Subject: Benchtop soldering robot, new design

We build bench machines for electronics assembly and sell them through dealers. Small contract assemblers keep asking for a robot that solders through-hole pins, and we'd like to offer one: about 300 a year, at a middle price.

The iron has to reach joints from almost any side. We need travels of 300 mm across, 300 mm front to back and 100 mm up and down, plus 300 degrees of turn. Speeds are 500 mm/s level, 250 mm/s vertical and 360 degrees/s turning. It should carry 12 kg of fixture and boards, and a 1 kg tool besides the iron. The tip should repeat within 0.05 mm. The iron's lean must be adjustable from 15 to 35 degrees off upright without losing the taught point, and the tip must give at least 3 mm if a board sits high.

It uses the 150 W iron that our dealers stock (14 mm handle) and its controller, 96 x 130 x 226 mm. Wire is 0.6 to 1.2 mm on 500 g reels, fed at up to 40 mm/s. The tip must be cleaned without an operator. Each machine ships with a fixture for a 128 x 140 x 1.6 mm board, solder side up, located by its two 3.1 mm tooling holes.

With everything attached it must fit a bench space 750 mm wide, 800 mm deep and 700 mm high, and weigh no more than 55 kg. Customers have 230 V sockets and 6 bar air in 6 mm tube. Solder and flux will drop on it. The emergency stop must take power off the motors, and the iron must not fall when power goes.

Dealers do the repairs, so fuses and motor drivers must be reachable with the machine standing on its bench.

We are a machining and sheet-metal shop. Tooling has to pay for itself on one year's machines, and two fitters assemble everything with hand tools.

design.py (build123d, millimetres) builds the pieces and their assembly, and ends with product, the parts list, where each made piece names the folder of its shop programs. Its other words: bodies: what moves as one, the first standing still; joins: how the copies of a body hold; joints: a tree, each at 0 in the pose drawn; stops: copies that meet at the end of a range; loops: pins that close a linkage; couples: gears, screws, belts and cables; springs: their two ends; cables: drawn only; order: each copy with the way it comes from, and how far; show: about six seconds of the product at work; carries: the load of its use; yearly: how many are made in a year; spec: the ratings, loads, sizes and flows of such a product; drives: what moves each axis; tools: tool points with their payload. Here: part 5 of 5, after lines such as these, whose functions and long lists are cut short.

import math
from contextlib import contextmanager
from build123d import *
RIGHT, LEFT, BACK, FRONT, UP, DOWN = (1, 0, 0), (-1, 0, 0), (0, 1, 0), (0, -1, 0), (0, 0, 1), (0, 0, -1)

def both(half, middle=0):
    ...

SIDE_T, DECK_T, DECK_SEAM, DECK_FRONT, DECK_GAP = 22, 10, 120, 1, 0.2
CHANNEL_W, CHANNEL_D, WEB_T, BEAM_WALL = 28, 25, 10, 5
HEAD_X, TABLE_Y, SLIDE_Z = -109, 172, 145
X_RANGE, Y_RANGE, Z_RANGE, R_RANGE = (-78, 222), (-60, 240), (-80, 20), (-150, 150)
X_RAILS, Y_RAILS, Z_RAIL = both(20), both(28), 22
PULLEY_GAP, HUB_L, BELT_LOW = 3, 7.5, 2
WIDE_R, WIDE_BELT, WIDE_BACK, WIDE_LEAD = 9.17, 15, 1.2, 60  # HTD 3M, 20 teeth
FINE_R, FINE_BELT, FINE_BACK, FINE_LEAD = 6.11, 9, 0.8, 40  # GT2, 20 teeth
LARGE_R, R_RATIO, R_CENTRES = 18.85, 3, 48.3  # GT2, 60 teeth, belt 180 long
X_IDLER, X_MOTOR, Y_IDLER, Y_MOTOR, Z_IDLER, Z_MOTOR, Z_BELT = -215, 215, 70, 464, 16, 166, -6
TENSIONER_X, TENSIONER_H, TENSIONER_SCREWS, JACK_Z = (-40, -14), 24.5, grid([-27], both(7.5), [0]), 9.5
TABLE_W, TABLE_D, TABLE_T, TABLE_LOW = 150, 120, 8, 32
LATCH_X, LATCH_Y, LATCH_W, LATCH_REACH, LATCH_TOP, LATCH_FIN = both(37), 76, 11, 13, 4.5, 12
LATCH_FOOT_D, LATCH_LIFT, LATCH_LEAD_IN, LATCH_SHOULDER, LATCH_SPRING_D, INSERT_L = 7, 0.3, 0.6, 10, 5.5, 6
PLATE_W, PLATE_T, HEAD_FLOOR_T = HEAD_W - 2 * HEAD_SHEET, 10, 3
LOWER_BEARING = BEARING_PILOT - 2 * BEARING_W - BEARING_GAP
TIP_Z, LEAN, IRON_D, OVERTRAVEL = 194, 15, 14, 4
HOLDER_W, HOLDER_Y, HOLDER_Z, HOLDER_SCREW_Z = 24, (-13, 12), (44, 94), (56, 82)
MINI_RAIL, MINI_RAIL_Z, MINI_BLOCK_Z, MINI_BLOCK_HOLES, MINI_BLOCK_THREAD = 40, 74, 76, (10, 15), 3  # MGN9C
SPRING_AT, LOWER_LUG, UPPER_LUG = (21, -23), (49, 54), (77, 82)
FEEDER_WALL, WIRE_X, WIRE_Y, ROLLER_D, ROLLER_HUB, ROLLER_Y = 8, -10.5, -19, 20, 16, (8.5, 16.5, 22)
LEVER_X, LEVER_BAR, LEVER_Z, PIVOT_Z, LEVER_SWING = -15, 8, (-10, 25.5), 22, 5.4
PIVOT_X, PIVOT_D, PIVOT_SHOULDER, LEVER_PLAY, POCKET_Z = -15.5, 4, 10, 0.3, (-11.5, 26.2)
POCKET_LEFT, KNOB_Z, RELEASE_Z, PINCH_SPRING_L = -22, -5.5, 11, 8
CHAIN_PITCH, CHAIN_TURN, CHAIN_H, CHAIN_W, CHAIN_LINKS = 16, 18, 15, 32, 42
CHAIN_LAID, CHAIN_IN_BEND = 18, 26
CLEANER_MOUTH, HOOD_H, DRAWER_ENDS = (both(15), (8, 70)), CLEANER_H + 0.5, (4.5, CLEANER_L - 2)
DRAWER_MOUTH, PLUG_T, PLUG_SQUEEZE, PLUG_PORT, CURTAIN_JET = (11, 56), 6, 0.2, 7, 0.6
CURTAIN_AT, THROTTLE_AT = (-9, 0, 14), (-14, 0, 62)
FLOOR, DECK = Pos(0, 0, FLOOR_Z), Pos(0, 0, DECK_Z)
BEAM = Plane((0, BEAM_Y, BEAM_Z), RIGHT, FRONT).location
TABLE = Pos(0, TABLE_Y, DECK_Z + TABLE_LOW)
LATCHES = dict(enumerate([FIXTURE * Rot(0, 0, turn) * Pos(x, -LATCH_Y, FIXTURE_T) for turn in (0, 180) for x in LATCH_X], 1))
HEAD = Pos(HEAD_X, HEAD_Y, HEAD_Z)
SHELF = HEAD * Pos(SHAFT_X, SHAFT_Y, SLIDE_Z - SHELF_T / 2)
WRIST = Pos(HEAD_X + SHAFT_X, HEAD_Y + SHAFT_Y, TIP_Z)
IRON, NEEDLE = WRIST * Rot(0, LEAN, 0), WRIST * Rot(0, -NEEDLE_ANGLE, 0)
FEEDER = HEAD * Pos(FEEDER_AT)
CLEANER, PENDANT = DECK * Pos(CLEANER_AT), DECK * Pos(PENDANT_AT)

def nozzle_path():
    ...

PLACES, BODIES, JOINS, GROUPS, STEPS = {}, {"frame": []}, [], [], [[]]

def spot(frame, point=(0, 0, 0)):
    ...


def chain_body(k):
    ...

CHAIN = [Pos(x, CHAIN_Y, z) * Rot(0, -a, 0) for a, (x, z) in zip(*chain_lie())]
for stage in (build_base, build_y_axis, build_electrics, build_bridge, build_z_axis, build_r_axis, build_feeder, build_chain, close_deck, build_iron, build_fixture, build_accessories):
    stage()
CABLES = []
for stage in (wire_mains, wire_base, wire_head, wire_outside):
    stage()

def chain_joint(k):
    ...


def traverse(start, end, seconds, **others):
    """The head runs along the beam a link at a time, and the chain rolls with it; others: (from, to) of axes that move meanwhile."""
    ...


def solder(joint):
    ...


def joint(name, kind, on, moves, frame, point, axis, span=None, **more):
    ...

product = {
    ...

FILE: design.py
    "joints": [
        joint("Y", "slide", "frame", "table", DECK, (0, TABLE_Y, 8), BACK, Y_RANGE),
        joint("X", "slide", "frame", "head", BEAM, (HEAD_X, 0, 8), RIGHT, X_RANGE),
        joint("Z", "slide", "head", "slide", HEAD, (-Z_RAIL, -8, SLIDE_Z), UP, Z_RANGE),
        joint("R", "hinge", "slide", "wrist", SHELF, (0, 0, LOWER_BEARING / 2), UP, R_RANGE),
        joint("overtravel", "slide", "wrist", "iron", IRON, (0, HOLDER_Y[0] - 5, MINI_BLOCK_Z), UP, (0, OVERTRAVEL)),
        joint("feed", "hinge", "head", "feed rotor", FEEDER, (0, 0, 0), BACK),
        joint("pinch", "hinge", "head", "pinch lever", FEEDER, (PIVOT_X, -FEEDER_WALL - LEVER_BAR / 2, PIVOT_Z), BACK, (0, LEVER_SWING)),
        joint("pinch roller", "hinge", "pinch lever", "pinch roller", FEEDER, (LEVER_X, WIRE_Y, 0), BACK),
        joint("Y rotor", "hinge", "frame", "Y rotor", DECK, (0, Y_MOTOR, -DECK_T), UP),
        joint("Y idler", "hinge", "frame", "Y idler", DECK, (0, Y_IDLER, JACK_Z), UP),
        joint("X rotor", "hinge", "frame", "X rotor", BEAM, (X_MOTOR, 0, -CHANNEL_D - WEB_T), UP),
        joint("X idler", "hinge", "frame", "X idler", BEAM, (X_IDLER, 0, JACK_Z - CHANNEL_D), UP),
        joint("Z rotor", "hinge", "head", "Z rotor", HEAD, (-Z_BELT, PLATE_T, Z_MOTOR), FRONT),
        joint("Z idler", "hinge", "head", "Z idler", HEAD, (-Z_BELT, -BELT_LOW - FINE_BELT / 2, Z_IDLER), FRONT),
        joint("R rotor", "hinge", "slide", "R rotor", SHELF, (0, R_CENTRES, 0), UP),
        *[joint(f"latch {k}", "hinge", "table", f"latch {k}", at, (0, 0, LATCH_TOP / 2), UP, holds_by=[f"Latch spring-{k}", f"Board latch-{k}"]) for k, at in LATCHES.items()],
        *[joint(chain_joint(k), "hinge", chain_body(k - 1), chain_body(k), CHAIN[k], (0, 0, 0), FRONT, both(CHAIN_TURN + 2), limp=True) for k in range(CHAIN_LAID, CHAIN_LINKS - 1)],
    ],
    "loops": [{"between": [chain_body(CHAIN_LINKS - 2), "head"], "at": spot(CHAIN[-1]), "axis": BACK}],
    "stops": [
        {"joint": "overtravel", "at": 0, "between": ["Cap screw M3x35-1", "Iron plate-1"]},
        {"joint": "overtravel", "at": OVERTRAVEL, "between": ["Iron holder-1", "Iron plate-1"]},
        {"joint": "pinch", "at": 0, "between": ["Outer ring 623-1", "Feed roller-1"]},
        {"joint": "pinch", "at": LEVER_SWING, "between": ["Pinch lever-1", "Feeder body-1"]},
    ],
    "couples": [
        # X, Y and Z: the motor drives the slide through the clamped belt; the rotor is listed as the follower
        {"follows": "Y rotor", "drive": "Y", "ratio": -360 / WIDE_LEAD, "between": ["Axis pulley-1", "Y belt clamp-1"], "belt": "Y belt-1"},
        {"follows": "Y idler", "drive": "Y rotor", "between": ["Idler-1", "Axis pulley-1"], "belt": "Y belt-1"},
        {"follows": "X rotor", "drive": "X", "ratio": -360 / WIDE_LEAD, "between": ["Axis pulley-2", "X belt clamp-1"], "belt": "X belt-1"},
        {"follows": "X idler", "drive": "X rotor", "between": ["Idler-2", "Axis pulley-2"], "belt": "X belt-1"},
        {"follows": "Z rotor", "drive": "Z", "ratio": -360 / FINE_LEAD, "between": ["Z pulley-1", "Z belt clamp-1"], "belt": "Z belt-1"},
        {"follows": "Z idler", "drive": "Z rotor", "between": ["Z idler-1", "Z pulley-1"], "belt": "Z belt-1"},
        {"follows": "R rotor", "drive": "R", "ratio": R_RATIO, "between": ["R pulley-1", "Large pulley-1"], "belt": "R belt-1"},
        # The solder wire runs between the two rollers; it is left out
        {"follows": "pinch roller", "drive": "feed", "between": ["Outer ring 623-1", "Feed roller-1"], "friction": True},
    ],
    "springs": [
        {"copy": "Iron spring-1", "from": ["wrist", spot(IRON, (*SPRING_AT, UPPER_LUG[0]))], "to": ["iron", spot(IRON, (*SPRING_AT, LOWER_LUG[1]))]},
        {"copy": "Pinch spring-1", "from": ["head", spot(PLACES["Pinch spring"][0])], "to": ["pinch lever", spot(PLACES["Pinch spring"][0], (0, 0, PINCH_SPRING_L))]},
        *[{"copy": f"Latch spring-{k}", "from": ["table", spot(at, (0, 0, LATCH_SHOULDER))], "to": [f"latch {k}", spot(at, (0, 0, LATCH_TOP))]} for k, at in LATCHES.items()],
    ],
    # Peak is the holding torque through the pulley; rated is what the motor keeps at working speed.
    "drives": [
        {"joint": "Y", "by": ["Axis motor-1", "Axis rotor-1"], "rated": 70, "peak": 125, "speed": 500},
        {"joint": "X", "by": ["Axis motor-2", "Axis rotor-2"], "rated": 70, "peak": 125, "speed": 500},
        {"joint": "Z", "by": ["Z motor-1", "Z rotor-1"], "rated": 65, "peak": 110, "speed": 250, "brake": True},
        {"joint": "R", "by": ["Small motor-1", "Small rotor-1"], "rated": 0.75, "peak": 1.2, "speed": 360},
        {"joint": "feed", "by": ["Small motor-2", "Small rotor-2"], "rated": 0.25, "peak": 0.4, "speed": 290},
    ],
    "tools": [{"on": "Iron holder-1", "at": spot(WRIST), "payload_kg": 1}, {"on": "Table-1", "at": spot(TABLE, (0, 0, TABLE_T)), "payload_kg": 12}],
    "carries": [{"on": ["Table-1"], "newtons": 120}],
    # 230 V, 2.5 A: fused inlet, red rocker, 24 V supply; from the red rocker through the green one to the heater station. Earth: from the inlet to a stud of its own in the bottom plate, and from three more to supply and station (and so to the tip), console and rear panel, and the frame.
    # 24 V, 14.6 A: supply to the interface board. Its 10 A fuse, 16 A relay and soft-start transistor feed the five drivers (7 A at most); its 2 A fuse the motion card, relays, fan and valve; its 1 A fuse the Z brake.
    # Drivers, front to back: feed 1.5 A, R 1.5 A, Z 2 A (left post, chain, terminal strip), X 2.8 A (right post), Y 2.8 A. Step and direction come from the card.
    # Stop: one contact drops a self-holding relay, which cuts the brake at once and the drivers' relay 0.1 s later; the other turns the transistor off. The card reads both back, and only the reset button (far right) restarts.
    # The Z brake opens only while that relay holds, the card asks for it and the Z driver says that its motor has current.
    # Card inputs: Y sensor (through the bed), X sensor (right post), Z and R sensors (chain), buttons, keypad, USB, pendant.
    # Heater: station, left post, chain, socket in the lead clamp, iron. Air: inlet, valve, and on through the throttle to the nozzle and through an orifice to the curtain jet in the waste drawer.
    "cables": CABLES,
    "order": GROUPS + STEPS[0],
    "show": [
        *traverse(0, X_RANGE[0], 0.5),
        {"move": {"Z": -28}, "seconds": 0.35},
        {"move": {"Z": 15}, "seconds": 0.35},
        *traverse(X_RANGE[0], 77, 1, Y=(0, 195)),
        *solder(1),
        *traverse(77, 125, 0.7, Y=(195, 115), R=(0, 150)),
        *solder(2),
        *traverse(125, 0, 1.1, Y=(115, 0), R=(150, 0)),
    ],
    "spec": {
        "grams": 48000,
        "volts": 230, "watts": 500, "hot": {"Iron tip-1": 400},
        "flows": [
            {"of": "air", "bar": 6, "in": spot(PLACES["Push fitting"][1], (0, 0, 9)), "out": spot(PLACES["Nozzle pipe"][0], nozzle_path() @ 0.98), "bore": 1.5},
            {"of": "air", "bar": 6, "in": spot(PLACES["Curtain elbow"][0], (-8, 0, 7.5)), "out": spot(CLEANER * Pos(CURTAIN_AT), (0, DRAWER_ENDS[0] + PLUG_T - 1, 0)), "bore": CURTAIN_JET},
        ],
    },
}
